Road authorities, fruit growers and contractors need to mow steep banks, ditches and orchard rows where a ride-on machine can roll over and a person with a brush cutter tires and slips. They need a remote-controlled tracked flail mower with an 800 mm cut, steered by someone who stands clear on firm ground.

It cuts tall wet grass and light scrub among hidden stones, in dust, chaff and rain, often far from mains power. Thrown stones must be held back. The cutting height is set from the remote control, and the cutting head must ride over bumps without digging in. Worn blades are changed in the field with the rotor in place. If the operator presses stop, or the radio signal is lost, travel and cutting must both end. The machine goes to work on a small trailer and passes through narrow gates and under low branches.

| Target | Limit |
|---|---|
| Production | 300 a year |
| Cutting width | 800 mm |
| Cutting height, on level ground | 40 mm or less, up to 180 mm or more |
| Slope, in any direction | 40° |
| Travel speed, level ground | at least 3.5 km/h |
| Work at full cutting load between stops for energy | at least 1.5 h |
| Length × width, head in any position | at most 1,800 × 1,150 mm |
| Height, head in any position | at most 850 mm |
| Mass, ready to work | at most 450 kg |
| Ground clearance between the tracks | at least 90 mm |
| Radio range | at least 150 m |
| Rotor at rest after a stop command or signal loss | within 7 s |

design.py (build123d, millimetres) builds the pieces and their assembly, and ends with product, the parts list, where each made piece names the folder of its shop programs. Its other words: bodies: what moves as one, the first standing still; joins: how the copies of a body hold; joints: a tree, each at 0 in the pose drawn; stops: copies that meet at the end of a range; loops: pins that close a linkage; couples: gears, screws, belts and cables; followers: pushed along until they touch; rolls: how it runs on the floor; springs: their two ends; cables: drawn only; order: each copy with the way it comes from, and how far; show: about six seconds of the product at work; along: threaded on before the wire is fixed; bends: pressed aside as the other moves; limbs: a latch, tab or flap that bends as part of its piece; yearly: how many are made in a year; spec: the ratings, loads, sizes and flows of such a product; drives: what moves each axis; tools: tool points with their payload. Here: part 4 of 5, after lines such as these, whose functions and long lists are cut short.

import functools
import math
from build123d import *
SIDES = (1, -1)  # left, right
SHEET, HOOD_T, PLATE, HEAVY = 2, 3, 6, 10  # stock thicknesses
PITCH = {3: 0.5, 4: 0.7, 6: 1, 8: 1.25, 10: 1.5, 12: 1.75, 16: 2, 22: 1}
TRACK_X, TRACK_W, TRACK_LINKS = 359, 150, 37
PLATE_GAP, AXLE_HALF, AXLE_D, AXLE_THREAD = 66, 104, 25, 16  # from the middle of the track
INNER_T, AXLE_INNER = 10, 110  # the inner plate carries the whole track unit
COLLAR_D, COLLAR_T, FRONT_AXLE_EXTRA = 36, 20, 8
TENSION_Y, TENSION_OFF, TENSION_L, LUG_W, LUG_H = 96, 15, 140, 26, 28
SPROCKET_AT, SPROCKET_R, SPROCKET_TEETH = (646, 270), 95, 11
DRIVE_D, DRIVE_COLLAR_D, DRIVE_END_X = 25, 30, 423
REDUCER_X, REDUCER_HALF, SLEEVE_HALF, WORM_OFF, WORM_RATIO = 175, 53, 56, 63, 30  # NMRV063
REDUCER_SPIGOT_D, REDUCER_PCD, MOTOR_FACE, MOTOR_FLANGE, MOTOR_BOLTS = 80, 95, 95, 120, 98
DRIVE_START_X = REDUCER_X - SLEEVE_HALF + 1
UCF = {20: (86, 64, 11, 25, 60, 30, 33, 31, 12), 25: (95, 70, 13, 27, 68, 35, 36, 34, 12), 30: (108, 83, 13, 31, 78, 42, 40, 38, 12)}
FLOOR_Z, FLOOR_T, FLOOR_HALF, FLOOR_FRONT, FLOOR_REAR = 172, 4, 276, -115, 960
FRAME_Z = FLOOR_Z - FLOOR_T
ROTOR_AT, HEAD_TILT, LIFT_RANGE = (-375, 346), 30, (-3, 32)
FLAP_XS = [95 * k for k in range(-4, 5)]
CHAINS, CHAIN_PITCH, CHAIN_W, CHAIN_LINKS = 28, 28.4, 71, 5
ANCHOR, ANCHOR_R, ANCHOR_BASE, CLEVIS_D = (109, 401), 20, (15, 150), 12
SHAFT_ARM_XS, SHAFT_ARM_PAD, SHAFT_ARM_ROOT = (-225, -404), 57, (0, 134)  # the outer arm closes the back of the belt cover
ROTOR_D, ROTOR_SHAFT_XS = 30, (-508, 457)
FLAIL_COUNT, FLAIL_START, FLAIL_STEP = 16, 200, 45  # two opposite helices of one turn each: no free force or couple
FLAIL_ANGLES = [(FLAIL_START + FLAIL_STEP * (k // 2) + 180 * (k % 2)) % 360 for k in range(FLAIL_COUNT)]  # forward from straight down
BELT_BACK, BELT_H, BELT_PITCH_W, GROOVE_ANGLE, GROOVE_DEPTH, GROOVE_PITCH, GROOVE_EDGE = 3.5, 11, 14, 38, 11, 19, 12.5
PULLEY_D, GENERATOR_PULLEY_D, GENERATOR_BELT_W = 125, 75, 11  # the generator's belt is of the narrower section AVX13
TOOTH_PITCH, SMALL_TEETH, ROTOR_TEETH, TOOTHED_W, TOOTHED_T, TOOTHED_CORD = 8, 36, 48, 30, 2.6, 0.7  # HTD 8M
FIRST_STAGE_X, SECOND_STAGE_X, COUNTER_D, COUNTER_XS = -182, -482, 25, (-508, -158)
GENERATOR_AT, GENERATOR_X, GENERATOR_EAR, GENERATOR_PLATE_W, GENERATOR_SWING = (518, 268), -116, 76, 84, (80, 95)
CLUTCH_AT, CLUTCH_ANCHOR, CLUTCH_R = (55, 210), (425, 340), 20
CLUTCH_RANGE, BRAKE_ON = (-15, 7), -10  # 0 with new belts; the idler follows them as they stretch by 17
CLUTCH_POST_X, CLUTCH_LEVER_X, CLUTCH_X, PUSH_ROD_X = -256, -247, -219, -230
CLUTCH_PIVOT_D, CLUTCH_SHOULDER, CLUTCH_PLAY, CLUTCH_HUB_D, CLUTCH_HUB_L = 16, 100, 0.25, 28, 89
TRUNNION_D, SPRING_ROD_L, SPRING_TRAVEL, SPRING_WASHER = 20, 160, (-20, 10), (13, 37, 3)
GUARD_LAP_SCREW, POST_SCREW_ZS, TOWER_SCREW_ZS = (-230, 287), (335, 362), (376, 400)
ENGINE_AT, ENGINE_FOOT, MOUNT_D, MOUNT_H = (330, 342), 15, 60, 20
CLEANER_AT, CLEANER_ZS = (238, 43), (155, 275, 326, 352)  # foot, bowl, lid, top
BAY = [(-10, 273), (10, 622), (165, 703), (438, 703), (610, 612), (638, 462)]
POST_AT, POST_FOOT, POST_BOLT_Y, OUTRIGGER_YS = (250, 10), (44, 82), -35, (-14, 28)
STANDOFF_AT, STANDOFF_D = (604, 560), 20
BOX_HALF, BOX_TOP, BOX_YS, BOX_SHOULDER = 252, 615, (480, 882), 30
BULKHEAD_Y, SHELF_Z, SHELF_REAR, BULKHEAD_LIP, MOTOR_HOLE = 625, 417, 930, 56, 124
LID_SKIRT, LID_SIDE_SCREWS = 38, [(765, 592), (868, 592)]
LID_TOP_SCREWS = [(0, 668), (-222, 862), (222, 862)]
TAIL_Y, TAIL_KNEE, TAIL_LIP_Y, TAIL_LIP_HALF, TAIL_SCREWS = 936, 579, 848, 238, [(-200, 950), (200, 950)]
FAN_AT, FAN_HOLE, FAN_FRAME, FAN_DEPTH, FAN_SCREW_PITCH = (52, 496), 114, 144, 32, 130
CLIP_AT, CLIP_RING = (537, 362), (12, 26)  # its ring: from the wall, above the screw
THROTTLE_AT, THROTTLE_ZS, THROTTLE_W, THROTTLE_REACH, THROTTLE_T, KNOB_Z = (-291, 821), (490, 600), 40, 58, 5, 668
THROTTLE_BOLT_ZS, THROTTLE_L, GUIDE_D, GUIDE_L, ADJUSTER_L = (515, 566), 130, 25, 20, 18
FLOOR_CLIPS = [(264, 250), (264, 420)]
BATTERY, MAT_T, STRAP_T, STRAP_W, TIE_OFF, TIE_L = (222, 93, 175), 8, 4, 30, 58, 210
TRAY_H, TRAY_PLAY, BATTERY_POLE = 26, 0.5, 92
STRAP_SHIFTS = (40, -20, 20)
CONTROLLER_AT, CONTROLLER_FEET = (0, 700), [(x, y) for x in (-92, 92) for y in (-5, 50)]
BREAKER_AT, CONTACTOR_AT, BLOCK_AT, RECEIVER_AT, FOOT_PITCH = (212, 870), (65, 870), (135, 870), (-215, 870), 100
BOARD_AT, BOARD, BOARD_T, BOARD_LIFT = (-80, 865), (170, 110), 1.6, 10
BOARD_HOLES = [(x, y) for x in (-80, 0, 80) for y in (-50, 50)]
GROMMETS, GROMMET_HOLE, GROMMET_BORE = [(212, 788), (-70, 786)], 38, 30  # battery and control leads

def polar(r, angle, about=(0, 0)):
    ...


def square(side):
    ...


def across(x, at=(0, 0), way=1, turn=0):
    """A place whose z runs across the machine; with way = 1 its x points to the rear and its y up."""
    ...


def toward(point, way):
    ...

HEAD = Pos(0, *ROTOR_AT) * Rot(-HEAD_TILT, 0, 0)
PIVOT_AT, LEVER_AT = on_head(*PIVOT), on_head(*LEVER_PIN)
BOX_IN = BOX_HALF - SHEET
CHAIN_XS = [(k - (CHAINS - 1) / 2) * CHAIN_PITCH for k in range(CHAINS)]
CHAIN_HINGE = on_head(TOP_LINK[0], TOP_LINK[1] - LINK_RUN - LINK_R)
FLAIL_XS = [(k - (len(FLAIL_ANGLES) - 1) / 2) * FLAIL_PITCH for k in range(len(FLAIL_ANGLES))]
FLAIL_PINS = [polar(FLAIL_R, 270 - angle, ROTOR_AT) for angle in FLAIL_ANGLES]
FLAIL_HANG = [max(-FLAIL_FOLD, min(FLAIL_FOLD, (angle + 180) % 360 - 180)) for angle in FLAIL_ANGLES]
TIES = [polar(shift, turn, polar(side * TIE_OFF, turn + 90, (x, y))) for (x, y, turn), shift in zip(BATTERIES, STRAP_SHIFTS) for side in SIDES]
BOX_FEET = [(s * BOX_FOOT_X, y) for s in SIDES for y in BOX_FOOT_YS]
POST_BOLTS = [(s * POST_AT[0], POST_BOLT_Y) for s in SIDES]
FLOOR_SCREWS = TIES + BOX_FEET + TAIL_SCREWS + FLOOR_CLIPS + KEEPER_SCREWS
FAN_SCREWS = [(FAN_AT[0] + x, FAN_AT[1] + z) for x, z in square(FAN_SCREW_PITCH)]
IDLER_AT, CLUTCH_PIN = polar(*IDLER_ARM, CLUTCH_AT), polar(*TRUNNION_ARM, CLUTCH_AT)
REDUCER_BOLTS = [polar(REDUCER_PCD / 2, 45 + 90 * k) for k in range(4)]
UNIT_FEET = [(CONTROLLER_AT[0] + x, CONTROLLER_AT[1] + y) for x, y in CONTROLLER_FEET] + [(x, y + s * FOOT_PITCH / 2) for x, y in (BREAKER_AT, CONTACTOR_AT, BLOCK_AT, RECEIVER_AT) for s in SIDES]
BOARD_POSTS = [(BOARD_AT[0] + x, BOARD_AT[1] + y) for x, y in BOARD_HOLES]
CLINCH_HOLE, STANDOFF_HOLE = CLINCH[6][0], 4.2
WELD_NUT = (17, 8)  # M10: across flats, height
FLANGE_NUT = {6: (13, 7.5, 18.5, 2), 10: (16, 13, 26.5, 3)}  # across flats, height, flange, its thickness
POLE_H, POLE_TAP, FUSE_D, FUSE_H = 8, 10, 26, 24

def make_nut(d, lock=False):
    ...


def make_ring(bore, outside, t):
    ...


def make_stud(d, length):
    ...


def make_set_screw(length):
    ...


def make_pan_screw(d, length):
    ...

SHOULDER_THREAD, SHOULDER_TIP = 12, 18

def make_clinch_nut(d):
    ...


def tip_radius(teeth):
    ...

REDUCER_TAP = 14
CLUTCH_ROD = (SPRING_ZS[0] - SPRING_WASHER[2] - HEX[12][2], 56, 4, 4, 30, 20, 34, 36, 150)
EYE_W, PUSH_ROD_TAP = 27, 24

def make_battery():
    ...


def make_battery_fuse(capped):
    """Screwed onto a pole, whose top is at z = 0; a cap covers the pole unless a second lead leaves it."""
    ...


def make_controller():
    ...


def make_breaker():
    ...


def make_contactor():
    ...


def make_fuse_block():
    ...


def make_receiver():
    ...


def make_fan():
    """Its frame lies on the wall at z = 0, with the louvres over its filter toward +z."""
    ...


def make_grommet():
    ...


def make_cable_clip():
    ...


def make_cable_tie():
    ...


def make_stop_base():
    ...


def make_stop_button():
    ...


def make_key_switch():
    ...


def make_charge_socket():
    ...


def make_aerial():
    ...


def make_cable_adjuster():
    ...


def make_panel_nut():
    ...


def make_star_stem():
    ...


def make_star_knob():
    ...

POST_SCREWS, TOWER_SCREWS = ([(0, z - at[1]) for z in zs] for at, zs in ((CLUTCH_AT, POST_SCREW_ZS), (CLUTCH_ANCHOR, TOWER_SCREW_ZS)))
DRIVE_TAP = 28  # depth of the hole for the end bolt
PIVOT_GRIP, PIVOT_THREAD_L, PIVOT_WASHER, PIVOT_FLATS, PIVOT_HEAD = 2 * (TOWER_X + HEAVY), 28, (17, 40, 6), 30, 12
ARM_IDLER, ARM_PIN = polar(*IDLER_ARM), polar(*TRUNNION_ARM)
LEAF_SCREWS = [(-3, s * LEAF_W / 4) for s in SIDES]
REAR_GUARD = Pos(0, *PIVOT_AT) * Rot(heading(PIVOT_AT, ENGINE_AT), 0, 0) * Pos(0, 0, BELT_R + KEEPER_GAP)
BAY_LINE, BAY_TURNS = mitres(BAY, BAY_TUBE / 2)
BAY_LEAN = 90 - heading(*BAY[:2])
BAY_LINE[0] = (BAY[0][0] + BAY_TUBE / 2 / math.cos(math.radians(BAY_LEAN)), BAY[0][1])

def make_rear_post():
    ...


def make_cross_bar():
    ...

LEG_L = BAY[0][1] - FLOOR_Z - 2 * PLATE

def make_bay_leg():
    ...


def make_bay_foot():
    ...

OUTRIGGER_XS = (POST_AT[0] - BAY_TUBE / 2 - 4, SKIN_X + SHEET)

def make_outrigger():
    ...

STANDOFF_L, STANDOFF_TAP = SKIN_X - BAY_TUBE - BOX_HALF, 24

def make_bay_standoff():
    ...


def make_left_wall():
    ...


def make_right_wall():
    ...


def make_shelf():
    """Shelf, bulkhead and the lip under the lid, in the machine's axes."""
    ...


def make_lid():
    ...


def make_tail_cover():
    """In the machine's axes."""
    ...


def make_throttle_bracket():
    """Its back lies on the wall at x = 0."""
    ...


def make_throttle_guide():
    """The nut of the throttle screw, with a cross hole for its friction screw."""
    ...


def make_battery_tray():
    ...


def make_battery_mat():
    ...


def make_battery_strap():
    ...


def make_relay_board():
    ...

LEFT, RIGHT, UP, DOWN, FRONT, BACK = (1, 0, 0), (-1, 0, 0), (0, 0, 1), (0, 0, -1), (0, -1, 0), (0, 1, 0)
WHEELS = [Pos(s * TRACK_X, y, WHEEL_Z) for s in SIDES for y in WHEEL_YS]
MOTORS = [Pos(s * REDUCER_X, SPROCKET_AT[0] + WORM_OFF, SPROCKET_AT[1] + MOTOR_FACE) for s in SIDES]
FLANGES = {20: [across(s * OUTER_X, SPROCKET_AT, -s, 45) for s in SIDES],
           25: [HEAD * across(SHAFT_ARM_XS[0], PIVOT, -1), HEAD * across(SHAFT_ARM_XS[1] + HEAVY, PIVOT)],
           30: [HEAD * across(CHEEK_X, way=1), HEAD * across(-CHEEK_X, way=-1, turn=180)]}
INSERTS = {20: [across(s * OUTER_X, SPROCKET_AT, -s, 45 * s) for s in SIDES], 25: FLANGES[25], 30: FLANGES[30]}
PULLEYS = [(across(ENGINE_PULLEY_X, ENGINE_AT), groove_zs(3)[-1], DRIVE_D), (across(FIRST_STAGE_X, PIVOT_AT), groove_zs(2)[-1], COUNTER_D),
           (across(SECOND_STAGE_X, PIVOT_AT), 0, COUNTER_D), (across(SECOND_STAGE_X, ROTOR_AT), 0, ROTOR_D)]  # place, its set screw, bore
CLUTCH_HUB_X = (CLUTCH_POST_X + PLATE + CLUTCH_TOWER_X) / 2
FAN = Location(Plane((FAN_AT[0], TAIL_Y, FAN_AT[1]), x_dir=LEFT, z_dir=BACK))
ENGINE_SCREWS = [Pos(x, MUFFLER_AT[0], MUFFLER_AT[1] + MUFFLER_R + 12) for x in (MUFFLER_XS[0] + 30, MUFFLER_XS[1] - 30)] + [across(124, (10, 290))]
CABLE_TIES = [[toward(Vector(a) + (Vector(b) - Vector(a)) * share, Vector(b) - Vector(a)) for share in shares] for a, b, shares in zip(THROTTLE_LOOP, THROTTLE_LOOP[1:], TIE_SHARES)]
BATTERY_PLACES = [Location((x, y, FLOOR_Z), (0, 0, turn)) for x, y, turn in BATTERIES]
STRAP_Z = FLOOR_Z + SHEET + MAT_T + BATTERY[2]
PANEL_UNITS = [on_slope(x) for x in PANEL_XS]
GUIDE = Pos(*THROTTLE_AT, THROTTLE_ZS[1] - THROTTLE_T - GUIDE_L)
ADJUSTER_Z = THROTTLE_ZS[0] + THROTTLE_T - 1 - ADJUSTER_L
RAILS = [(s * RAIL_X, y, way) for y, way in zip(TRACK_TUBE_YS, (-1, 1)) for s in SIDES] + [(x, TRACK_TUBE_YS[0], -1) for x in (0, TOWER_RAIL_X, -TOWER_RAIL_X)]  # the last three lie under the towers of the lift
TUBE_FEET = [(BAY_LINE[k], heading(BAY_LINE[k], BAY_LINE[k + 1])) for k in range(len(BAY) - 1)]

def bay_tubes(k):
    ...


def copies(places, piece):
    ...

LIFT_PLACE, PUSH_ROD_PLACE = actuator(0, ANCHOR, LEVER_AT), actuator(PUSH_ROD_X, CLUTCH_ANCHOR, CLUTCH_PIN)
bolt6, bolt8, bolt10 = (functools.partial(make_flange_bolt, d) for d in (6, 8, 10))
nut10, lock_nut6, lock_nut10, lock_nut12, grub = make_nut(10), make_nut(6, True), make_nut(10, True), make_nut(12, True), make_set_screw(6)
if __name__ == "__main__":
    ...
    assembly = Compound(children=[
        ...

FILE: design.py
        *copies(bay_tubes(4), make_rear_post()),  # Rear post
        across(0, polar(-6, TUBE_FEET[0][1], BAY_LINE[1]), turn=-BAY_LEAN) * make_cross_bar(),  # Cross bar-1
        *copies([Pos(s * POST_AT[0], POST_AT[1], FLOOR_Z + PLATE + LEG_L / 2) for s in SIDES], make_bay_leg()),  # Bay leg
        *copies([Pos(*at, FLOOR_Z) for at in POST_BOLTS], make_bay_foot()),  # Bay foot
        *copies([Pos(s * sum(OUTRIGGER_XS) / 2, sum(OUTRIGGER_YS) / 2, BAY[0][1] - PLATE) for s in SIDES], make_outrigger()),  # Outrigger
        *copies([across(s * BOX_HALF, STANDOFF_AT, s) for s in SIDES], make_bay_standoff()),  # Bay standoff
        *copies([Pos(*at, FLOOR_Z + PLATE) for at in POST_BOLTS], bolt10(20)),  # Bay foot bolt
        *copies([across(s * BOX_IN, STANDOFF_AT, -s) for s in SIDES], bolt8(16)),  # Standoff bolt
        # Rear box
        across(BOX_IN) * make_left_wall(),  # Left box wall-1
        across(-BOX_IN) * make_right_wall(),  # Right box wall-1
        Location() * make_shelf(),  # Shelf-1
        Pos(0, 0, BOX_TOP - SHEET) * make_lid(),  # Box lid-1
        Location() * make_tail_cover(),  # Tail cover-1
        *copies([toward((*at, BOX_TOP - 2 * SHEET), DOWN) for at in LID_TOP_SCREWS] + [across(s * (BOX_IN - SHEET), at, -s) for s in SIDES for at in LID_SIDE_SCREWS] + [REAR_GUARD * toward((*GUARD_LAP_SCREW, 0), DOWN)], make_clinch_nut(6)),  # Clinch nut
        *copies([Pos(*at, BOX_TOP) for at in LID_TOP_SCREWS] + [across(s * BOX_HALF, at, s) for s in SIDES for at in LID_SIDE_SCREWS], bolt6(12)),  # Lid screw
        *copies([Pos(*at, FLOOR_Z + SHEET) for at in BOX_FEET + TAIL_SCREWS + FLOOR_CLIPS], bolt6(12)),  # Box screw
        *copies([across(s * (BOX_IN - 2), CLIP_AT, -s, 0 if s < 0 else 180) * Pos(0, 0, -2) for s in SIDES] + [Location((*at, FLOOR_Z), (0, 0, 90)) for at in FLOOR_CLIPS], make_cable_clip()),  # Cable clip
        *copies([across(s * BOX_HALF, CLIP_AT, s) for s in SIDES], bolt6(12)),  # Clip screw
        *copies([across(s * (BOX_IN - 2), CLIP_AT, -s) for s in SIDES], lock_nut6),  # Clip nut
        Pos(-BOX_HALF, THROTTLE_AT[1]) * make_throttle_bracket(),  # Throttle bracket-1
        *copies([across(-BOX_IN, (THROTTLE_AT[1], z)) for z in THROTTLE_BOLT_ZS], bolt6(16)),  # Bracket screw
        *copies([across(-BOX_HALF - THROTTLE_T, (THROTTLE_AT[1], z), -1) for z in THROTTLE_BOLT_ZS], lock_nut6),  # Bracket nut
        GUIDE * make_throttle_guide(),  # Throttle guide-1
        GUIDE * toward((-6 - 8, 0, GUIDE_L / 2), RIGHT) * make_set_screw(8),  # Friction screw-1
        toward((*THROTTLE_AT, ADJUSTER_Z), DOWN) * make_cable_adjuster(),  # Cable adjuster-1
        toward((*THROTTLE_AT, THROTTLE_ZS[0]), DOWN) * make_nut(6),  # Adjuster nut-1
        Pos(*THROTTLE_AT, KNOB_Z) * make_star_stem(),  # Throttle screw-1
        Pos(*THROTTLE_AT, KNOB_Z) * make_star_knob(),  # Throttle knob-1
        *copies([tie for run in CABLE_TIES for tie in run], make_cable_tie()),  # Cable tie
        # Electrics
        *copies(BATTERY_PLACES, make_battery_tray()),  # Battery tray
        *copies([place * Pos(0, 0, SHEET) for place in BATTERY_PLACES], make_battery_mat()),  # Battery mat
        *copies([place * Pos(0, 0, SHEET + MAT_T) for place in BATTERY_PLACES], make_battery()),  # Battery
        BATTERY_PLACES[0] * Pos(BATTERY_POLE, 0, STRAP_Z - FLOOR_Z + POLE_H) * make_battery_fuse(True),  # Battery fuse-1
        BATTERY_PLACES[1] * Pos(BATTERY_POLE, 0, STRAP_Z - FLOOR_Z + POLE_H) * make_battery_fuse(False),  # Charging fuse-1
        *copies([place * Pos(shift, 0, STRAP_Z - FLOOR_Z) for place, shift in zip(BATTERY_PLACES, STRAP_SHIFTS)], make_battery_strap()),  # Battery strap
        *copies([Pos(*at, FRAME_Z - FLANGE_NUT[6][1] + TIE_L) for at in TIES], make_stud(6, TIE_L)),  # Tie rod
        *copies([Pos(*at, STRAP_Z + STRAP_T) for at in TIES], lock_nut6),  # Tie nut
        Pos(*CONTROLLER_AT, SHELF_Z) * make_controller(),  # Track controller-1
        Pos(*BREAKER_AT, SHELF_Z) * make_breaker(),  # Breaker-1
        Pos(*CONTACTOR_AT, SHELF_Z) * make_contactor(),  # Contactor-1
        Pos(*BLOCK_AT, SHELF_Z) * make_fuse_block(),  # Fuse block-1

        Pos(*RECEIVER_AT, SHELF_Z) * make_receiver(),  # Receiver-1
        *copies([toward((*at, SHELF_Z - SHEET), DOWN) for at in UNIT_FEET] + [toward((x, TAIL_Y - SHEET, z), FRONT) for x, z in FAN_SCREWS], make_clinch_nut(4)),  # Unit nut
        *copies([Pos(*at, SHELF_Z + 3) for at in UNIT_FEET], make_pan_screw(4, 8)),  # Unit screw
        FAN * make_fan(),  # Filter fan-1
        *copies([FAN * Pos(*at, 4) for at in square(FAN_SCREW_PITCH)], make_pan_screw(4, 10)),  # Fan screw
        *copies([Pos(*at, SHELF_Z - SHEET) for at in BOARD_POSTS], make_ring(3, STANDOFF_HOLE, BOARD_LIFT)),  # Board standoff
        Pos(*BOARD_AT, SHELF_Z - SHEET + BOARD_LIFT) * make_relay_board(),  # Relay board-1
        *copies([Pos(*at, SHELF_Z - SHEET + BOARD_LIFT + BOARD_T) for at in BOARD_POSTS], make_pan_screw(3, 6)),  # Board screw
        *copies([Pos(*at, SHELF_Z - SHEET) for at in GROMMETS], make_grommet()),  # Grommet
        PANEL_UNITS[0] * make_stop_base(),  # Stop base-1
        PANEL_UNITS[0] * make_stop_button(),  # Stop button-1
        PANEL_UNITS[1] * make_key_switch(),  # Key switch-1
        PANEL_UNITS[2] * make_charge_socket(),  # Charging socket-1
        PANEL_UNITS[3] * make_aerial(),  # Aerial-1
        *copies([place * toward((0, 0, -SHEET), DOWN) for place in PANEL_UNITS], make_panel_nut()),  # Panel nut
    ])


# The product

BLACK, ZINC, RED = "#2b2b30 paint", "zinc steel", "#d42a3c paint"
S235, S355, C45, DC01, TURNING = "mild steel S235", "structural steel S355", "steel C45", "steel DC01", "free-cutting steel 11SMnPb30"


def thread(d, start, end, male=False):
    return {"male": male, "d": d, "pitch": PITCH[d], "from": list(start), "to": list(end)}


def tapped(d, points, z0, z1):
    return [thread(d, (*p, z0), (*p, z1)) for p in points]


def made(material, finish, *names, **more):
    return {name: {"folder": name.lower().replace(" ", "_"), "material": material, "finish": finish, **more} for name in names}


def bought(what, *names, **more):
    return {name: {"bought": what, **more} for name in names}


def unit(what, material, parts):
    """The parts of one bought unit: name -> finish, grams."""
    return {name: {"bought": what, "material": material, "finish": finish, "grams": grams, **(more[0] if more else {})} for name, (finish, grams, *more) in parts.items()}


def flange_bolts(d, length, *names, lock=""):
    return bought(f"DIN 6921 M{d}x{length} serrated hexagon flange bolt 8.8{lock}", *names, material="bolt steel 23MnB4", finish=ZINC, threads=[thread(d, (0, 0, 0), (0, 0, -length), True)])


def insert_bearing(bore, name, grams):
    z = UCF[bore][6] - 4.5
    screw = {"threads": [thread(6, (-UCF[bore][5] / 2, 0, z), (-bore / 2, 0, z))]}
    return {**unit(f"UCF{200 + bore // 5} four-bolt flange bearing unit", "cast iron", {name: ("#4f7d68 paint", grams)}),
            **unit(f"UCF{200 + bore // 5} four-bolt flange bearing unit", "bearing steel 100Cr6", {name + " insert": ("steel", grams // 4, screw)})}


def pulley(what, name, z, bore, r):
    return bought(f"{what}, keyed bore {bore}", name, material="cast iron", finish="blackened steel", threads=[thread(6, (-r, 0, z), (-bore / 2, 0, z))])


def axle_threads(shoulder, inner, extra=0):
    return [thread(AXLE_THREAD, (0, 0, s * (shoulder + 3)), (0, 0, s * (end + extra)), True) for s, end in zip(SIDES, (AXLE_HALF, inner))]


def weld_nuts(standard, d, height, *names):
    return bought(f"{standard} M{d} weld nut", *names, material=S235, finish=BLACK, threads=[thread(d, (0, 0, 0), (0, 0, height))])


def n(name, *numbers):
    """Copies of a piece by their numbers."""
    return [f"{name}-{k}" for k in numbers]


def every(name, count, first=1):
    return n(name, *range(first, first + count))


def ones(*names):
    return [f"{name}-1" for name in names]


def joined(how, first, others):
    return [[first, other, how] for other in others]


def put(names, way=UP, travel=300, **more):
    return {"put": [names] if isinstance(names, str) else names, "from": list(way), "travel": travel, **more}


def moved(names, *path):
    return {"put": [names] if isinstance(names, str) else names, "path": [list(move) for move in path]}


def first(names):
    return {"put": [names] if isinstance(names, str) else names}


def wound(name):
    # Belts and tracks are endless, and are levered on with their tensioners backed off
    return {"put": [name], "in_place": "wound"}


def group(name, *steps):
    return {"group": name, "steps": list(steps)}


def hinge(name, on, x, at, **more):
    return {"name": name, "type": "hinge", "on": on, "moves": name, "at": [x, *at], "axis": list(LEFT), **more}


def way_of(place, local=UP):
    return list((Rot(*place.orientation) * Pos(*local)).position)


def head_way(u, w):
    return way_of(HEAD, (0, u, w))


def scaled(way, length):
    return [length * v for v in way]


WHEEL_COUNT = len(WHEELS)
SIDE_NAMES = ("left", "right")
WHEEL_NAMES = [f"{side} {name}" for side in SIDE_NAMES for name in ("front idler", "front roller", "rear roller", "rear idler")]
BLADES = [(f"flail {k + 1}{letter}", copy, k) for k in range(FLAIL_COUNT) for letter, copy in zip("abc", (f"Bent blade-{2 * k + 1}", f"Straight blade-{k + 1}", f"Bent blade-{2 * k + 2}"))]
ENGINE_UNIT = "192F air-cooled diesel engine 8.6 kW 3600 rpm with 12 V starter, 40 A starter relay and fuel solenoid (energised to run) with 24 V coils, charging coil and oil pressure switch"
REDUCER_THREADS = [t for s in SIDES for t in tapped(8, REDUCER_BOLTS, s * REDUCER_HALF, s * (REDUCER_HALF - REDUCER_TAP))] + [thread(6, (WORM_OFF + x, MOTOR_FACE, z), (WORM_OFF + x, MOTOR_FACE - 12, z)) for x, z in square(MOTOR_BOLTS)]
ENGINE_PARTS = ones("Engine block", "Crankshaft", "Fan shroud", "Fuel tank", "Tank cap", "Air cleaner", "Dust bowl", "Cleaner lid", "Muffler", "Heat shield", "Starter", "Stop solenoid", "Speed knob", "Decompression lever", "Injector pipe") + every("Tank clamp", 2) + every("Engine screw", len(ENGINE_SCREWS))
PANEL_THREAD = {"threads": [thread(22, (0, 0, 0), (0, 0, -14), True)]}

PIECES = {
    **made(S235, BLACK, "Track tube", "End tube", "Short rail", "Long rail", "Floor", "Pivot tower", "Anchor tower", "Generator plate", "Left track plate", "Right track plate", "Tension lug",
           "Head side plate", "Skid", "Hood", "Flap strip", "Back tube", "Lift lever", "Lift arm", "Shaft arm", "Wrap shield", "Cover tab", "Guard upright", "Guard bar", "Guard panel",
           "Side panel", "Front post", "Front rafter", "Top rail", "Rear rafter", "Rear post", "Cross bar", "Bay leg", "Bay foot", "Outrigger", "Battery strap",
           "Clutch lever", "Belt keeper"),
    **made(DC01, BLACK, "Belt cover face", "Belt cover rim", "Left box wall", "Right box wall", "Box lid", "Tail cover", "Battery tray", "Belt guard", "Pulley guard", "Shaft guard"),
    **made(S355, BLACK, "Inner track plate", "Pivot tube", "Drum", "Rotor hub", "Flail lug", "Clutch hub"),
    **made("ductile iron", BLACK, "Sprocket"),
    **made(S235, BLACK, "Clutch tower", threads=tapped(SHOULDER_THREAD, [(0, 0)], 0, HEAVY)),
    **made(S235, BLACK, "Clutch post", threads=tapped(6, POST_SCREWS, 0, PLATE)),
    **made(S235, BLACK, "Push rod tower", threads=tapped(6, TOWER_SCREWS, 0, HEAVY)),
    **made(S235, BLACK, "Clutch arm", threads=tapped(10, [ARM_IDLER], 0, HEAVY)),
    **made(S235, BLACK, "Brake seat", threads=tapped(6, LEAF_SCREWS, 0, HEAVY)),
    **made("spring steel", "blackened steel", "Brake leaf"),
    **made("spring steel", ZINC, "Clutch spring"),
    **made(S235, BLACK, "Chain lip", "Throttle bracket", "Throttle guide"),
    **made(S235, BLACK, "Bay standoff", threads=tapped(8, [(0, 0)], 0, STANDOFF_TAP - 5)),
    **made(DC01, BLACK, "Shelf"),
    **made(S355, ZINC, "Wheel hub"),
    **made(DC01, ZINC, "Wheel dish"),
    **made(TURNING, "blackened steel", "Tension collar"),
    **made(TURNING, ZINC, "Wheel spacer", "Rotor sleeve", "Trunnion", "Spring seat"),
    **made(C45, ZINC, "Axle", threads=axle_threads(PLATE_GAP - 1, AXLE_INNER)),
    **made(C45, ZINC, "Front axle", threads=axle_threads(PLATE_GAP - 1, AXLE_INNER, FRONT_AXLE_EXTRA)),
    **made(C45, ZINC, "Stay", threads=axle_threads(PLATE_GAP, AXLE_HALF)),
    **made(C45, ZINC, "Pivot pin", threads=[thread(16, (0, 0, -PIVOT_GRIP - 3), (0, 0, -PIVOT_GRIP - PIVOT_THREAD_L), True)]),
    **made(C45, ZINC, "Clevis pin"),
    **made(C45, "steel", "Drive shaft", threads=tapped(8, [(0, 0)], DRIVE_START_X, DRIVE_START_X + DRIVE_TAP - 5)),
    **made(C45, "steel", "Rotor shaft", "Countershaft"),
    **made(C45, "blackened steel", "Flail bush"),
    **made("alloy steel 42CrMo4", "blackened steel", "Straight blade", "Bent blade"),
    **made("aluminium 6061-T6", "aluminium", "Reducer adapter"),
    **made("rubber EPDM", "black rubber", "Battery mat", "Rear flap"),
    **made("FR4", "green", "Relay board"),
    **bought("rubber track 150 x 59 x 37 with steel cords and inner drive lugs", "Track", material="rubber NR", finish="black rubber", grams=10500),
    **unit("sealed ball bearing 6204-2RS, 20 x 47 x 14", "bearing steel 100Cr6", {"Wheel bearing outer": ("steel", 75), "Wheel bearing inner": ("steel", 32)}),
    **insert_bearing(20, "Sprocket bearing", 480),
    **insert_bearing(25, "Countershaft bearing", 640),
    **insert_bearing(30, "Rotor bearing", 880),
    **unit("NMRV063 worm gear reducer 30:1, oil-filled, with lip seals", "aluminium A380", {"Gear case": ("#9aa3ab paint", 3600, {"threads": REDUCER_THREADS}), "Worm wheel": ("bronze", 1900), "Worm": ("steel", 700)}),
    **unit("brushless motor 24 V 2 kW at 3000 rpm, 3850 rpm unloaded, with Hall sensors and 8 N m spring brake", "aluminium A380", {"Motor stator": (BLACK, 4900), "Motor rotor": ("steel", 2000), "Motor brake": ("aluminium", 800)}),
    **unit(ENGINE_UNIT, "aluminium A380", {
        "Engine block": ("aluminium", 24000), "Crankshaft": ("steel", 15000), "Fan shroud": (RED, 2600), "Fuel tank": (RED, 4800), "Tank cap": ("#3a3d44 plastic", 60),
        "Air cleaner": (BLACK, 1100, {"threads": [thread(6, (*CLEANER_AT, CLEANER_ZS[3] - 5), (*CLEANER_AT, CLEANER_ZS[3] + 16), True)]}), "Dust bowl": ("clear", 60), "Cleaner lid": (BLACK, 120),
        "Muffler": ("#8d8d90 paint", 2200), "Heat shield": (BLACK, 350), "Starter": (BLACK, 2600), "Stop solenoid": (BLACK, 250), "Speed knob": ("#d42a3c plastic", 30), "Decompression lever": ("#d42a3c plastic", 30), "Injector pipe": (ZINC, 40), "Tank clamp": (ZINC, 60), "Engine screw": (ZINC, 8)}),
    **bought("rubber bobbin mount 60 x 20, 70 Shore A, with M10 studs", "Engine mount", material="steel DC01", finish="black rubber", grams=210, threads=[thread(10, (0, 0, 0), (0, 0, -20), True), thread(10, (0, 0, MOUNT_H), (0, 0, MOUNT_H + 30), True)]),
    **unit("alternator 28 V 75 A 2.1 kW with regulator and pulley", "aluminium A380", {"Generator": ("aluminium", 4200, {"threads": tapped(10, [(0, s * GENERATOR_EAR) for s in SIDES], 0, 14)}), "Generator rotor": ("steel", 2600)}),
    **unit("linear actuator 24 V 4 kN, 100 mm stroke, 8 mm/s, self-locking, with adjustable limit switches", "aluminium 6063-T6", {"Lift actuator": ("aluminium", 3200), "Lift rod": ("chrome", 900)}),
    **unit("linear actuator 24 V 750 N, 60 mm stroke, 30 mm/s, self-locking, with non-rotating rod, adjustable limit switches and end contact", "aluminium 6063-T6",
           {"Push rod case": ("aluminium", 850), "Push rod": ("chrome", 200, {"threads": tapped(12, [(0, 0)], CLUTCH_ROD[0], CLUTCH_ROD[0] - PUSH_ROD_TAP)})}),
    **unit("flanged flat belt idler 125 x 48, bore 10, with two sealed ball bearings", "steel DC01", {"Idler hub": ("steel", 220), "Idler rim": (ZINC, 850)}),
    **pulley("V-belt pulley 125, two grooves SPB and one SPA", "Engine pulley", PULLEYS[0][1], DRIVE_D, PULLEY_D / 2 - GROOVE_DEPTH),
    **pulley("V-belt pulley 125, two grooves SPB", "Countershaft pulley", PULLEYS[1][1], COUNTER_D, PULLEY_D / 2 - GROOVE_DEPTH),
    **pulley(f"timing pulley HTD {SMALL_TEETH}-8M-30 with flanges", "Small pulley", 0, COUNTER_D, tip_radius(SMALL_TEETH) - 4),
    **pulley(f"timing pulley HTD {ROTOR_TEETH}-8M-30 without flanges", "Rotor pulley", 0, ROTOR_D, tip_radius(ROTOR_TEETH) - 4),
    **bought("wrapped V-belt B48 for clutching drives, datum length 1262", "Clutch belt", material="rubber CR", finish="black rubber"),
    **bought("timing belt HTD 936-8M-30", "Rotor belt", material="rubber CR", finish="black rubber"),
    **bought("cogged V-belt AVX13 x 740, datum length 722", "Generator belt", material="rubber CR", finish="black rubber"),
    **bought("DIN 6885 A parallel key 8 x 7 x 80", "Reducer key", material=C45, finish="steel"),
    **bought("DIN 6885 A parallel key 8 x 7 x 56", "Sprocket key", material=C45, finish="steel"),
    **bought("DIN 6885 A parallel key 8 x 7 x 45", "Engine key", "Rotor key", material=C45, finish="steel"),
    **bought("DIN 6885 A parallel key 8 x 7 x 36", "Pulley key", material=C45, finish="steel"),
    **bought("flanged oil-impregnated bronze bush 25 x 32 x 25", "Pivot bush", material="sintered bronze", finish="bronze"),
    **bought("flanged oil-impregnated bronze bush 16 x 20 x 20", "Clutch bush", material="sintered bronze", finish="bronze"),
    **bought("moulded brake lining 32 x 44 x 8, bonded", "Brake pad", material="phenolic laminate", finish="#5a4a3c plastic"),
    **unit("welded link chain 5 x 30, five links", S235, {"Top link": (ZINC, 13), "Chain": (ZINC, 53)}),
    **bought("ribbed tube plug 25", "Tube plug", material="TPE", finish="#2b2b30 plastic"),
    **unit("star knob screw 44 with M12 x 130 stem and swivel nipple for a Bowden wire", "bolt steel 23MnB4", {"Throttle screw": (ZINC, 110, {"threads": [thread(12, (0, 0, -14), (0, 0, -THROTTLE_L), True)]}), "Throttle knob": ("black plastic", 30, {"material": "PA6-GF30"})}),
    **bought("ISO 7379 shoulder screw 16 x 100, M12, with thread-locking patch", "Clutch pivot", material="alloy steel 42CrMo4", finish="blackened steel",
             threads=[thread(SHOULDER_THREAD, (0, 0, -CLUTCH_SHOULDER), (0, 0, -CLUTCH_SHOULDER - SHOULDER_TIP), True)]),
    **bought(f"ISO4762 M12x{SPRING_ROD_L}", "Push rod screw", finish=ZINC),  # plain where it slides in the trunnion
    **bought("DIN 9021 washer 13 x 37 x 3", "Clutch washer", material=S235, finish=ZINC),
    **bought("DIN 7349 heavy washer 6.4 x 17 x 3", "Chain washer", material=S235, finish=ZINC),
    **bought("nylon-tipped set screw M6 x 8 with thread-locking patch", "Friction screw", material="stainless steel 304", finish="steel", threads=[thread(6, (0, 0, 0), (0, 0, -8), True)]),
    **bought("Bowden cable adjuster M6", "Cable adjuster", material=TURNING, finish=ZINC, threads=[thread(6, (0, 0, 0), (0, 0, -ADJUSTER_L), True)]),
    **bought("shaft end washer 8.4 x 36 x 3", "Shaft washer", material=S235, finish=ZINC),
    **flange_bolts(6, 8, "Guard screw"),
    **flange_bolts(6, 12, "Lid screw", "Box screw", "Clip screw"),
    **flange_bolts(6, 12, "Leaf screw", lock=" with thread-locking patch"),
    **flange_bolts(6, 16, "Keeper screw", "Bracket screw"),
    **flange_bolts(6, 20, "Motor bolt"),
    **flange_bolts(6, 25, "Flap bolt"),
    **flange_bolts(8, 16, "Standoff bolt"),
    **flange_bolts(8, 20, "Shaft bolt", lock=" with thread-locking patch"),
    **flange_bolts(8, 75, "Reducer bolt"),
    **flange_bolts(10, 16, "Head bolt"),
    **flange_bolts(10, 20, "Generator bolt", "Guard bolt", "Bay foot bolt"),
    **flange_bolts(10, 30, "Peak bolt"),
    **flange_bolts(10, 40, "Shaft arm bolt"),
    **bought("ISO4017 M6x20", "Chain screw", finish=ZINC),
    **bought("ISO4017 M10x35", "Rotor bearing bolt", finish=ZINC),
    **flange_bolts(10, 65, "Idler bolt", lock=" with thread-locking patch"),
    **bought("ISO4017 M12x45", "Flail bolt", finish="blackened steel"),  # class 10.9
    **bought("ISO7040 M16", "Axle nut", "Pivot nut", finish=ZINC),
    **bought("ISO7040 M12", "Flail nut", finish="blackened steel"),
    **bought("ISO7040 M10", "Peak nut", "Mount nut", "Shaft arm nut", "Rotor bearing nut", finish=ZINC),
    **bought("ISO7040 M6", "Tie nut", "Clip nut", "Chain nut", "Bracket nut", "Flap nut", finish=ZINC),
    **bought("ISO4032 M6", "Adjuster nut", finish=ZINC),
    **bought("ISO4032 M10", "Tension nut", finish=ZINC),
    **bought("ISO4032 M12", "Push rod nut", finish=ZINC),
    **weld_nuts("DIN 929", 10, WELD_NUT[1], "Weld nut"),
    **weld_nuts("DIN 977 flanged", 10, FLANGE_NUT[10][1], "Bay foot nut"),
    **weld_nuts("DIN 977 flanged", 6, FLANGE_NUT[6][1], "Floor nut"),
    **bought("ISO7089 M10", "Mount washer", finish=ZINC),
    **bought("ISO7089 M16", "Axle washer", finish=ZINC),
    **bought("DIN 7349 heavy washer 17 x 40 x 6", "Pivot washer", material=S235, finish=ZINC),
    **bought("ISO4026 M6x6", "Insert screw"),
    **bought("ISO4026 M6x20", "Pulley screw"),
    **bought("ISO7045 M4x8", "Unit screw"),
    **bought("ISO7045 M4x10", "Fan screw"),
    **bought("ISO7045 M3x6", "Board screw"),
    **bought(f"ROD M10x{TENSION_L}", "Tension screw", finish="blackened steel"),
    **bought(f"ROD M6x{TIE_L}", "Tie rod", finish=ZINC),
    **bought("DIN315 M6", "Wing nut", finish=ZINC),
    **bought("DIN6799 9", "Clevis clip"),
    **bought("CLINCH M6", "Clinch nut"),
    **bought("CLINCH M4", "Unit nut"),
    **bought(f"STANDOFF M3x{BOARD_LIFT}", "Board standoff"),
    **bought("sealed lead-acid battery 12 V 32 Ah 6-EVF-32B", "Battery", material="ABS", finish="#1f5a6e plastic", grams=9300,
             threads=tapped(6, [(s * BATTERY_POLE, 0) for s in SIDES], BATTERY[2] + POLE_H, BATTERY[2] + POLE_H - POLE_TAP)),
    **bought("battery terminal fuse 200 A with insulating cap", "Battery fuse", material="PA6 V0", finish="#d42a3c plastic", grams=60, threads=[thread(6, (0, 0, 0), (0, 0, 2 - POLE_TAP), True)]),
    **bought("battery terminal fuse 100 A", "Charging fuse", material="PA6 V0", finish="#d42a3c plastic", grams=50, threads=[thread(6, (0, 0, 0), (0, 0, 2 - POLE_TAP), True)]),
    **bought("two-channel brushless motor controller 24 V, 2 x 100 A, 140 A peak, with battery current limit and brake outputs", "Track controller", material="aluminium A380", finish="black anodised aluminium", grams=1700),
    **bought("filter fan 24 V 6 W, 100 m3/h, IP54", "Filter fan", material="ABS V0", finish="black plastic", grams=380),
    **bought("two-pole DC circuit breaker 125 A", "Breaker", material="PA6 V0", finish="white plastic", grams=330),
    **bought("DC contactor 200 A, coil 24 V", "Contactor", material="PBT-GF30 V0", finish="black plastic", grams=420),
    **bought("distribution block 200 A with four fused ways", "Fuse block", material="PA6 V0", finish="white plastic", grams=260),
    **bought("radio receiver 5 V 2.4 GHz, 10 channels, 200 m, fail-safe", "Receiver", material="ABS", finish="black plastic", grams=45),
    **bought(f"rubber grommet {GROMMET_HOLE} x {GROMMET_BORE}", "Grommet", material="rubber EPDM", finish="black rubber"),
    **bought("cable tie 3.6", "Cable tie", material="PA6", finish="black plastic"),
    **bought("cable P-clip 20", "Cable clip", material="PA6", finish="black plastic"),
    **unit("emergency stop switch 22 mm, 24 V 10 A, normally closed, with yellow base", "PC", {"Stop base": ("#f2d21c plastic", 70, PANEL_THREAD), "Stop button": ("#d42a3c plastic", 20)}),
    **unit("key switch 22 mm, 24 V 10 A", "PA6", {"Key switch": ("black plastic", 70, PANEL_THREAD)}),
    **unit("charging socket 22 mm, 24 V 15 A, with cap", "PA6", {"Charging socket": ("black plastic", 35, PANEL_THREAD)}),
    **unit("puck aerial 2.4 GHz, 22 mm stem", "ASA", {"Aerial": ("black plastic", 40, PANEL_THREAD)}),
    **bought("panel nut M22 x 1", "Panel nut", material="brass C360", finish="nickel", threads=[thread(22, (0, 0, 0), (0, 0, 5))]),
}

HEAD_SHELL = every("Head side plate", 2) + every("Skid", 2) + every("Lift lever", 2) + every("Lift arm", 2) + every("Shaft arm", 2) + ones("Hood", "Back tube", "Pivot tube", "Shaft guard")
BODIES = {
    "chassis": ones("Floor"),
    "lift": HEAD_SHELL + every("Pivot bush", 2) + every("Countershaft bearing", 2) + every("Shaft arm bolt", 8) + every("Shaft arm nut", 8) + every("Wrap shield", 2) + every("Rotor bearing", 2)
    + every("Rotor bearing bolt", 8) + every("Rotor bearing nut", 8) + every("Cover tab", 2) + every("Head bolt", 4) + every("Guard bolt", 4) + every("Weld nut", 8)
    + every("Top link", CHAINS) + every("Chain washer", CHAINS) + every("Chain screw", CHAINS) + every("Chain nut", CHAINS) + every("Guard upright", 2) + every("Guard bar", 2) + every("Tube plug", 4)
    + every("Flap bolt", len(FLAP_XS)) + every("Flap nut", len(FLAP_XS))
    + ones("Rotor belt", "Belt cover face", "Belt cover rim", "Chain lip", "Guard panel", "Rear flap", "Flap strip") + ["Clevis pin-2", "Clevis clip-2"],
    "lift actuator": ones("Lift actuator"),
    "lift rod": ones("Lift rod"),
    "engine": ones("Crankshaft", "Engine key", "Engine pulley", "Pulley screw"),
    "generator": ones("Generator rotor"),
    "clutch": ones("Clutch arm", "Clutch lever", "Clutch hub", "Brake seat", "Brake leaf", "Brake pad", "Idler hub", "Idler bolt") + every("Clutch bush", 2) + every("Leaf screw", 2),
    "clutch idler": ones("Idler rim"),
    "push rod case": ones("Push rod case"),
    "push rod": ones("Push rod", "Push rod screw", "Push rod nut", "Clutch washer", "Clutch spring"),
    "trunnion": ones("Trunnion", "Spring seat"),
    "countershaft": ones("Countershaft", "Countershaft pulley", "Small pulley") + every("Pulley key", 2) + n("Pulley screw", 2, 3) + every("Countershaft bearing insert", 2) + n("Insert screw", 3, 4),
    "rotor": ones("Drum", "Rotor shaft", "Rotor key", "Rotor pulley") + ["Pulley key-3", "Pulley screw-4"] + every("Rotor hub", 2) + every("Rotor sleeve", 2) + every("Rotor bearing insert", 2) + n("Insert screw", 5, 6)
    + every("Flail lug", 2 * FLAIL_COUNT) + [copy for name in ("Flail bush", "Flail bolt", "Flail nut") for copy in every(name, FLAIL_COUNT)],
    "throttle": ones("Throttle screw", "Throttle knob"),
    **{f"{side} track": [f"{name}-{k}" for name in ("Sprocket", "Drive shaft", "Reducer key", "Sprocket key", "Shaft washer", "Shaft bolt", "Sprocket bearing insert", "Insert screw", "Worm wheel")] for k, side in enumerate(SIDE_NAMES, 1)},
    **{f"{side} motor": [f"Worm-{k}", f"Motor rotor-{k}"] for k, side in enumerate(SIDE_NAMES, 1)},
    **{name: [f"Wheel hub-{k + 1}"] + every("Wheel dish", 2, 2 * k + 1) + every("Wheel bearing outer", 2, 2 * k + 1) for k, name in enumerate(WHEEL_NAMES)},
    **{name: [copy] for name, copy, _ in BLADES},
    **{f"chain {k}": [f"Chain-{k}"] for k in range(1, CHAINS + 1)},
}

FAN_NUTS = every("Unit nut", len(FAN_SCREWS), len(UNIT_FEET) + 1)
BAY_TUBES = ("Front post", "Front rafter", "Top rail", "Rear rafter", "Rear post")
JOINS = [  # welds are MIG fillets, or projection welds on nuts, made before the coat
    *joined("weld", "Floor-1", every("Track tube", 2) + every("End tube", 2) + every("Short rail", len(RAILS)) + every("Long rail", 2) + every("Pivot tower", 2) + every("Anchor tower", 2) + every("Battery tray", 3) + every("Push rod tower", 2) + ones("Clutch tower", "Clutch post", "Generator plate")),
    *(join for k in (1, 2) for join in joined("weld", f"Track tube-{k}", every("Inner track plate", 2) + every("Long rail", 2) + every("Short rail", 2, 2 * k - 1)) + joined("weld", f"End tube-{k}", every("Short rail", 2, 2 * k - 1))),
    *(join for rail in every("Short rail", 3, 5) for join in joined("weld", rail, ones("Track tube", "End tube"))),
    *joined("weld", "Floor-1", every("Floor nut", len(FLOOR_SCREWS)) + every("Bay foot nut", 2)),
    ["Throttle bracket-1", "Throttle guide-1", "weld"],
    *([lug, plate, "weld"] for lug, plate in zip(every("Tension lug", 4), ("Left track plate-1", "Inner track plate-1", "Right track plate-1", "Inner track plate-2"))),
    *([f"Wheel hub-{k // 2 + 1}", f"{name}-{k + 1}", how] for k in range(2 * WHEEL_COUNT) for name, how in (("Wheel dish", "weld"), ("Wheel bearing outer", "press"))),
    *joined("weld", "Clutch hub-1", ones("Clutch arm", "Clutch lever", "Brake seat")),
    *joined("press", "Clutch hub-1", every("Clutch bush", 2)),
    ["Brake leaf-1", "Brake pad-1", "glue"],
    ["Pulley guard-1", "Clinch nut-8", "press"],
    *joined("weld", "Hood-1", every("Head side plate", 2) + every("Lift lever", 2) + every("Lift arm", 2) + every("Shaft arm", 2) + ones("Back tube", "Shaft guard")),
    *(join for k in (1, 2) for join in joined("weld", f"Head side plate-{k}", [f"Skid-{k}", "Back tube-1"]) + joined("weld", "Pivot tube-1", [f"Lift lever-{k}", f"Lift arm-{k}"])),
    *joined("weld", "Head side plate-1", n("Weld nut", 3, 5, 7)),
    *joined("weld", "Head side plate-2", n("Weld nut", 1, 2, 4, 6, 8)),
    *joined("press", "Pivot tube-1", every("Pivot bush", 2)),
    *joined("weld", "Drum-1", every("Rotor hub", 2) + every("Flail lug", 2 * FLAIL_COUNT)),
    *joined("weld", "Belt cover rim-1", ["Belt cover face-1"] + every("Cover tab", 2)),
    *(join for k in (1, 2) for join in joined("weld", f"Guard bar-{k}", every("Guard upright", 2) + ["Guard panel-1"]) + joined("press", f"Guard bar-{k}", every("Tube plug", 2, 2 * k - 1))),
    *([f"{a}-{k}", f"{b}-{k}", "weld"] for k in (1, 2) for a, b in [*zip(BAY_TUBES, BAY_TUBES[1:]), *(("Side panel", tube) for tube in BAY_TUBES), ("Front post", "Outrigger"), ("Outrigger", "Bay leg"), ("Bay leg", "Bay foot"), ("Rear post", "Bay standoff")]),
    *joined("weld", "Cross bar-1", every("Front post", 2)),
    *joined("weld", "Shelf-1", ones("Left box wall", "Right box wall")),
    *joined("press", "Shelf-1", ["Clinch nut-1"] + every("Unit nut", len(UNIT_FEET)) + every("Board standoff", len(BOARD_HOLES))),
    *joined("press", "Tail cover-1", n("Clinch nut", 2, 3) + FAN_NUTS),
    *joined("press", "Box lid-1", every("Clinch nut", 4, 4)),
]

LIFT_SWITCHES, CLUTCH_SWITCHES = (-9, 79), (-54, 0.2)  # where the actuators' limit switches are set
THROTTLE_RANGE = [(z - KNOB_Z + THROTTLE_L) * 360 / PITCH[12] for z in (THROTTLE_ZS[0] + THROTTLE_T, THROTTLE_ZS[1] + 1)]
JOINTS = [
    hinge("lift", "chassis", 0, PIVOT_AT, range=list(LIFT_RANGE)),
    hinge("lift actuator", "chassis", 0, ANCHOR, range=[-4, 20]),
    {"name": "lift rod", "type": "slide", "on": "lift actuator", "moves": "lift rod", "at": [0, *LEVER_AT], "axis": way_of(LIFT_PLACE), "range": list(LIFT_SWITCHES)},
    hinge("engine", "chassis", 0, ENGINE_AT),
    hinge("generator", "chassis", GENERATOR_X, GENERATOR_AT),
    hinge("clutch", "chassis", CLUTCH_HUB_X, CLUTCH_AT, range=list(CLUTCH_RANGE), after={"trunnion": SPRING_TRAVEL[0]}),
    hinge("clutch idler", "clutch", FIRST_STAGE_X, IDLER_AT),
    hinge("push rod case", "chassis", PUSH_ROD_X, CLUTCH_ANCHOR, range=[-3, 3]),
    {"name": "push rod", "type": "slide", "on": "push rod case", "moves": "push rod", "at": [PUSH_ROD_X, *CLUTCH_PIN], "axis": way_of(PUSH_ROD_PLACE), "range": list(CLUTCH_SWITCHES)},
    {"name": "trunnion", "type": "slide", "on": "push rod", "moves": "trunnion", "at": [PUSH_ROD_X, *CLUTCH_PIN], "axis": way_of(PUSH_ROD_PLACE, DOWN), "range": list(SPRING_TRAVEL), "holds_by": "load"},
    hinge("countershaft", "lift", sum(SHAFT_ARM_XS) / 2, PIVOT_AT),
    hinge("rotor", "lift", 0, ROTOR_AT),
    {"name": "throttle", "type": "screw", "on": "chassis", "moves": "throttle", "at": [*THROTTLE_AT, THROTTLE_ZS[1]], "axis": list(UP), "pitch": PITCH[12], "range": THROTTLE_RANGE, "comes_out": True, "holds_by": ones("Friction screw", "Throttle screw")},
    *(hinge(f"{side} track", "chassis", s * TRACK_X, SPROCKET_AT) for s, side in zip(SIDES, SIDE_NAMES)),
    *({"name": f"{side} motor", "type": "hinge", "on": "chassis", "moves": f"{side} motor", "at": list(place.position), "axis": list(UP)} for place, side in zip(MOTORS, SIDE_NAMES)),
    *(hinge(name, "chassis", place.position.X, tuple(place.position)[1:]) for name, place in zip(WHEEL_NAMES, WHEELS)),
    *(hinge(name, "rotor", FLAIL_XS[k], FLAIL_PINS[k], slack=True) for name, _, k in BLADES),
    *(hinge(f"chain {k}", "lift", x, CHAIN_HINGE, slack=True) for k, x in enumerate(CHAIN_XS, 1)),
]

COUPLES = [
    {"follows": "generator", "drive": "engine", "between": ones("Generator rotor", "Engine pulley"), "belt": "Generator belt-1"},
    {"follows": "countershaft", "drive": "engine", "between": ones("Countershaft pulley", "Engine pulley"), "belt": "Clutch belt-1"},
    {"follows": "clutch idler", "drive": "engine", "between": ones("Idler rim", "Engine pulley"), "belt": "Clutch belt-2", "crossed": True},
    {"follows": "rotor", "drive": "countershaft", "between": ones("Rotor pulley", "Small pulley"), "belt": "Rotor belt-1"},
    *({"follows": f"{side} motor", "drive": f"{side} track", "ratio": WORM_RATIO, "between": [f"Worm-{k}", f"Worm wheel-{k}"], "unit": True} for k, side in enumerate(SIDE_NAMES, 1)),
    *({"follows": name, "drive": f"{SIDE_NAMES[k // 4]} track", "between": [f"Wheel dish-{2 * k + 1}", f"Sprocket-{k // 4 + 1}"], "belt": f"Track-{k // 4 + 1}"} for k, name in enumerate(WHEEL_NAMES)),
]


def chassis_steps():
    return [
        first("Track tube-1"), put(every("Long rail", 2), BACK, 100), put("Track tube-2", BACK, 100), put(n("Short rail", 1, 2, 5, 6, 7), FRONT, 100), put(n("Short rail", 3, 4), BACK, 100),
        put("End tube-1", FRONT, 100), put("End tube-2", BACK, 100), put("Floor-1", UP, 100), put("Inner track plate-1", LEFT, 60), put("Inner track plate-2", RIGHT, 60),
        put(every("Floor nut", len(FLOOR_SCREWS)) + every("Bay foot nut", 2), DOWN, 150), put("Tension lug-2", FRONT), put("Tension lug-4", FRONT), put("Anchor tower-1"), put("Anchor tower-2"), put(every("Pivot tower", 2) + every("Battery tray", 3) + every("Push rod tower", 2) + ones("Clutch tower", "Clutch post", "Generator plate")),
    ]


def gearmotor_steps(k, out, inward):
    name = f"gearmotor {k}"
    return [
        group(name, first([f"{part}-{k}" for part in ("Gear case", "Worm wheel", "Worm")]), put([f"Motor {part}-{k}" for part in ("stator", "rotor", "brake")], UP, 60), put(every("Motor bolt", 4, 4 * k - 3), UP, 270),
              put(f"Reducer adapter-{k}", out, 80)),
        moved("@" + name, scaled(inward, 10), scaled(BACK, 20), scaled(UP, 500)),
        put(every("Reducer bolt", 4, 4 * k - 3), out, 100),
        group(f"drive shaft {k}", first(f"Drive shaft-{k}"), put([f"Reducer key-{k}", f"Sprocket key-{k}"], BACK, 30)),
        put(f"@drive shaft {k}", out, 320), moved(f"Shaft washer-{k}", scaled(inward, 10), scaled(UP, 400)), moved(f"Shaft bolt-{k}", scaled(inward, 30), scaled(UP, 400)),
    ]


def wheel_steps(k, out):
    a, b, side = 2 * k - 1, 2 * k, (k - 1) // 4
    axle = f"Front axle-{side + 1}" if k % 4 == 1 else f"Axle-{k - 1 - side}"
    return [
        group(f"wheel {k}", first(f"Wheel hub-{k}"), put(f"Wheel dish-{a}", LEFT, 60), put(f"Wheel dish-{b}", RIGHT, 60), put([f"Wheel bearing outer-{a}", f"Wheel bearing inner-{a}"], LEFT, 40), put(axle, RIGHT, 230),
              put([f"Wheel bearing outer-{b}", f"Wheel bearing inner-{b}"], RIGHT, 80), put(f"Wheel spacer-{a}", LEFT, 60), put(f"Wheel spacer-{b}", RIGHT, 60)),
        put(f"@wheel {k}", out, 220),
    ]


def track_steps(k, out, inward, plate):
    outer, inner = 2 * k - 1, 2 * k  # the faces of the two plates

    def nuts(face, way):
        low = ([f"Tension collar-{face}"] + every("Axle washer", 3, 4 * face - 3), every("Axle nut", 4, 5 * face - 4))
        return [*(moved(names, scaled(way, 44), scaled(DOWN, 120)) for names in low), *(moved(name, scaled(way, 34), scaled(UP, 500)) for name in (f"Axle washer-{4 * face}", f"Axle nut-{5 * face}"))]

    def tensioner(face):
        away = scaled(out, 60) if face == outer else scaled(inward, 50)
        return [moved(every("Tension nut", 2, 2 * face - 1), away, scaled(DOWN, 80)), moved(f"Tension screw-{face}", scaled(BACK, 91.7), away, scaled(DOWN, 80))]

    return [
        put(f"Sprocket-{k}", out, 120),
        *(step for wheel in range(4 * k - 3, 4 * k + 1) for step in wheel_steps(wheel, out)), put(f"Stay-{k}", out, 220),
        group(f"track plate {k}", first(plate), put(f"Tension lug-{outer}", out, 40), put([f"Sprocket bearing-{k}", f"Sprocket bearing insert-{k}"], inward, 60), put(every("Peak bolt", 4, 4 * k - 3), out, 50), put(every("Peak nut", 4, 4 * k - 3), inward, 50)),
        put(f"@track plate {k}", out, 100), put(f"Insert screw-{k}", way_of(INSERTS[20][k - 1], RIGHT), 120), *nuts(outer, out), *nuts(inner, inward),
        *(step for face in (outer, inner) for step in tensioner(face)),
        wound(f"Track-{k}"),
    ]


BOLT_WAY = 60  # a flail's bolt comes in so far from radial, away from its hanging blades


def rotor_steps():
    steps = [first("Drum-1"), put("Rotor hub-1", LEFT, 80), put("Rotor hub-2", RIGHT, 80)]
    outward = [(0, *polar(1, 270 - angle)) for angle in FLAIL_ANGLES]
    steps += [put(every("Flail lug", 2, 2 * k + 1), way, 100) for k, way in enumerate(outward)]
    for k, way in enumerate(outward):
        head_end, past_blades = RIGHT if FLAIL_XS[k] > 0 else LEFT, (0, *polar(1, 270 - FLAIL_ANGLES[k] - math.copysign(BOLT_WAY, FLAIL_HANG[k])))
        steps += [group(f"flail {k + 1}", first(f"Flail bush-{k + 1}"), put(f"Straight blade-{k + 1}", LEFT, 30), put(f"Bent blade-{2 * k + 1}", LEFT, 30), put(f"Bent blade-{2 * k + 2}", RIGHT, 30)),
                  put(f"@flail {k + 1}", way, 150), moved(f"Flail bolt-{k + 1}", scaled(head_end, 48), scaled(past_blades, 150)), moved(f"Flail nut-{k + 1}", scaled(head_end, -20), scaled(way, 100))]
    return steps


def head_steps():
    rear, under, above, ahead = head_way(1, 0), head_way(0, -1), head_way(0, 1), head_way(-1, 0)
    return [
        first("Hood-1"), put("Back tube-1", under), put("Head side plate-1", LEFT, 60), put("Head side plate-2", RIGHT, 60), put(every("Skid", 2), under, 100),
        put("Lift lever-1", head_way(1, 1), 200), put("Lift lever-2", head_way(1, 1), 200), put(every("Lift arm", 2), rear, 200), put("Pivot tube-1", LEFT, 220), put(every("Shaft arm", 2) + ones("Shaft guard"), rear, 200),
        moved(n("Weld nut", 3, 5, 7), scaled(RIGHT, 30), scaled(under, 400)), moved(n("Weld nut", 4, 6, 8), scaled(LEFT, 30), scaled(under, 400)), put(n("Weld nut", 1, 2), RIGHT, 30),
        put("Pivot bush-1", LEFT, 40), moved("Pivot bush-2", scaled(RIGHT, 40), scaled(rear, 100)),
        moved("Wrap shield-1", scaled(RIGHT, 20), scaled(under, 300)), moved("Wrap shield-2", scaled(LEFT, 20), scaled(under, 300)), moved(every("Rotor bearing bolt", 4), scaled(RIGHT, 45), scaled(under, 300)), moved(every("Rotor bearing bolt", 4, 5), scaled(LEFT, 45), scaled(under, 300)),
        put("Rear flap-1", rear, 100), put("Flap strip-1", rear, 100), moved(every("Flap bolt", len(FLAP_XS)), scaled(ahead, 30), scaled(under, 400)), put(every("Flap nut", len(FLAP_XS)), rear, 60),
        group("rotor", *rotor_steps()), put("@rotor", under, 400),
        group("rotor shaft", first("Rotor shaft-1"), put(["Rotor key-1"], BACK, 30)), put("@rotor shaft", RIGHT, 1000),
        *(step for k, out in ((1, LEFT), (2, RIGHT)) for step in (
            put(f"Rotor sleeve-{k}", out, 120), put([f"Rotor bearing-{k}", f"Rotor bearing insert-{k}"], out, 120), put(every("Rotor bearing nut", 4, 4 * k - 3), out, 40), put(f"Insert screw-{4 + k}", way_of(INSERTS[30][k - 1], RIGHT), 100))),
        *(step for k, place in enumerate(FLANGES[25], 1) for step in (
            put([f"Countershaft bearing-{k}", f"Countershaft bearing insert-{k}"], rear, 150), moved(every("Shaft arm bolt", 4, 4 * k - 3), way_of(place, (0, 0, -50)), scaled(rear, 200)),
            moved(every("Shaft arm nut", 4, 4 * k - 3), way_of(place, (0, 0, 19)), scaled(rear, 200)))),
        put("Countershaft-1", RIGHT, 380), put("Insert screw-3", way_of(INSERTS[25][0], RIGHT), 30), put("Insert screw-4", way_of(INSERTS[25][1], RIGHT), 30),
        put(every("Pulley key", 2), BACK, 60), put("Pulley key-3", BACK, 30), moved("Countershaft pulley-1", scaled(LEFT, 50), scaled(rear, 150)), put(ones("Small pulley", "Rotor pulley"), RIGHT, 70),
        *(put(f"Pulley screw-{k}", FRONT, 60) for k in (2, 3, 4)), wound("Rotor belt-1"),
        group("belt cover", first("Belt cover rim-1"), put("Belt cover face-1", RIGHT, 30), put(every("Cover tab", 2), LEFT, 30)), put("@belt cover", RIGHT, 120),
        put(n("Head bolt", 1, 2), RIGHT, 120),
        group("curtain", first("Chain lip-1"), put(every("Top link", CHAINS) + every("Chain", CHAINS), ahead, 60), put(every("Chain washer", CHAINS), ahead, 30), put(every("Chain screw", CHAINS), ahead, 30),
              put(every("Chain nut", CHAINS), rear, 130)), put("@curtain", ahead, 200),
        group("guard", first("Guard bar-1"), put(every("Guard upright", 2), above, 60), put("Guard bar-2", above, 60), put("Guard panel-1", ahead, 40), put(every("Tube plug", 4), rear, 30)), put("@guard", above, 200),
        put(["Head bolt-3"] + n("Guard bolt", 1, 2), LEFT, 40), put(["Head bolt-4"] + n("Guard bolt", 3, 4), RIGHT, 40),
    ]


def bay_steps():
    def side(k, out, inward):
        return [group(f"side frame {k}", first(f"Front post-{k}"), *(put(f"{tube}-{k}", out, 60) for tube in BAY_TUBES[1:]), put(f"Side panel-{k}", out, 30), put(f"Bay standoff-{k}", inward, 40),
                      put(f"Outrigger-{k}", DOWN, 30), put(f"Bay leg-{k}", DOWN, 30), put(f"Bay foot-{k}", DOWN, 30)), put(f"@side frame {k}", out, 200)]
    return [first("Cross bar-1"), *side(1, LEFT, RIGHT), *side(2, RIGHT, LEFT)]

def box_steps():
    return [
        first("Shelf-1"), put("Left box wall-1", LEFT, 40), put("Right box wall-1", RIGHT, 40), put("Clinch nut-1", DOWN, 20), put(every("Board standoff", len(BOARD_HOLES)) + every("Unit nut", len(UNIT_FEET)), DOWN, 30),
        put(every("Grommet", len(GROMMETS)), UP), moved("Track controller-1", scaled(UP, 20), scaled(BACK, 320)), put(ones("Breaker", "Contactor", "Fuse block", "Receiver", "Relay board"), UP),
        put(every("Unit screw", len(UNIT_FEET)) + every("Board screw", len(BOARD_HOLES)), UP),
        group("throttle", first("Throttle bracket-1"), put("Throttle guide-1", RIGHT, 60), put("Adjuster nut-1", DOWN, 20), put("Cable adjuster-1", DOWN, 30)), put("@throttle", RIGHT, 80),
        put(every("Bracket screw", 2), LEFT, 20), moved(every("Bracket nut", 2), scaled(RIGHT, 12), scaled(BACK, 100)), put(ones("Throttle screw", "Throttle knob"), UP, 120), put("Friction screw-1", RIGHT, 30),
        put(every("Cable clip", 2), FRONT, 100), put("Clip screw-1", LEFT, 30), put("Clip screw-2", RIGHT, 30), put("Clip nut-1", RIGHT, 20), put("Clip nut-2", LEFT, 20),
    ]
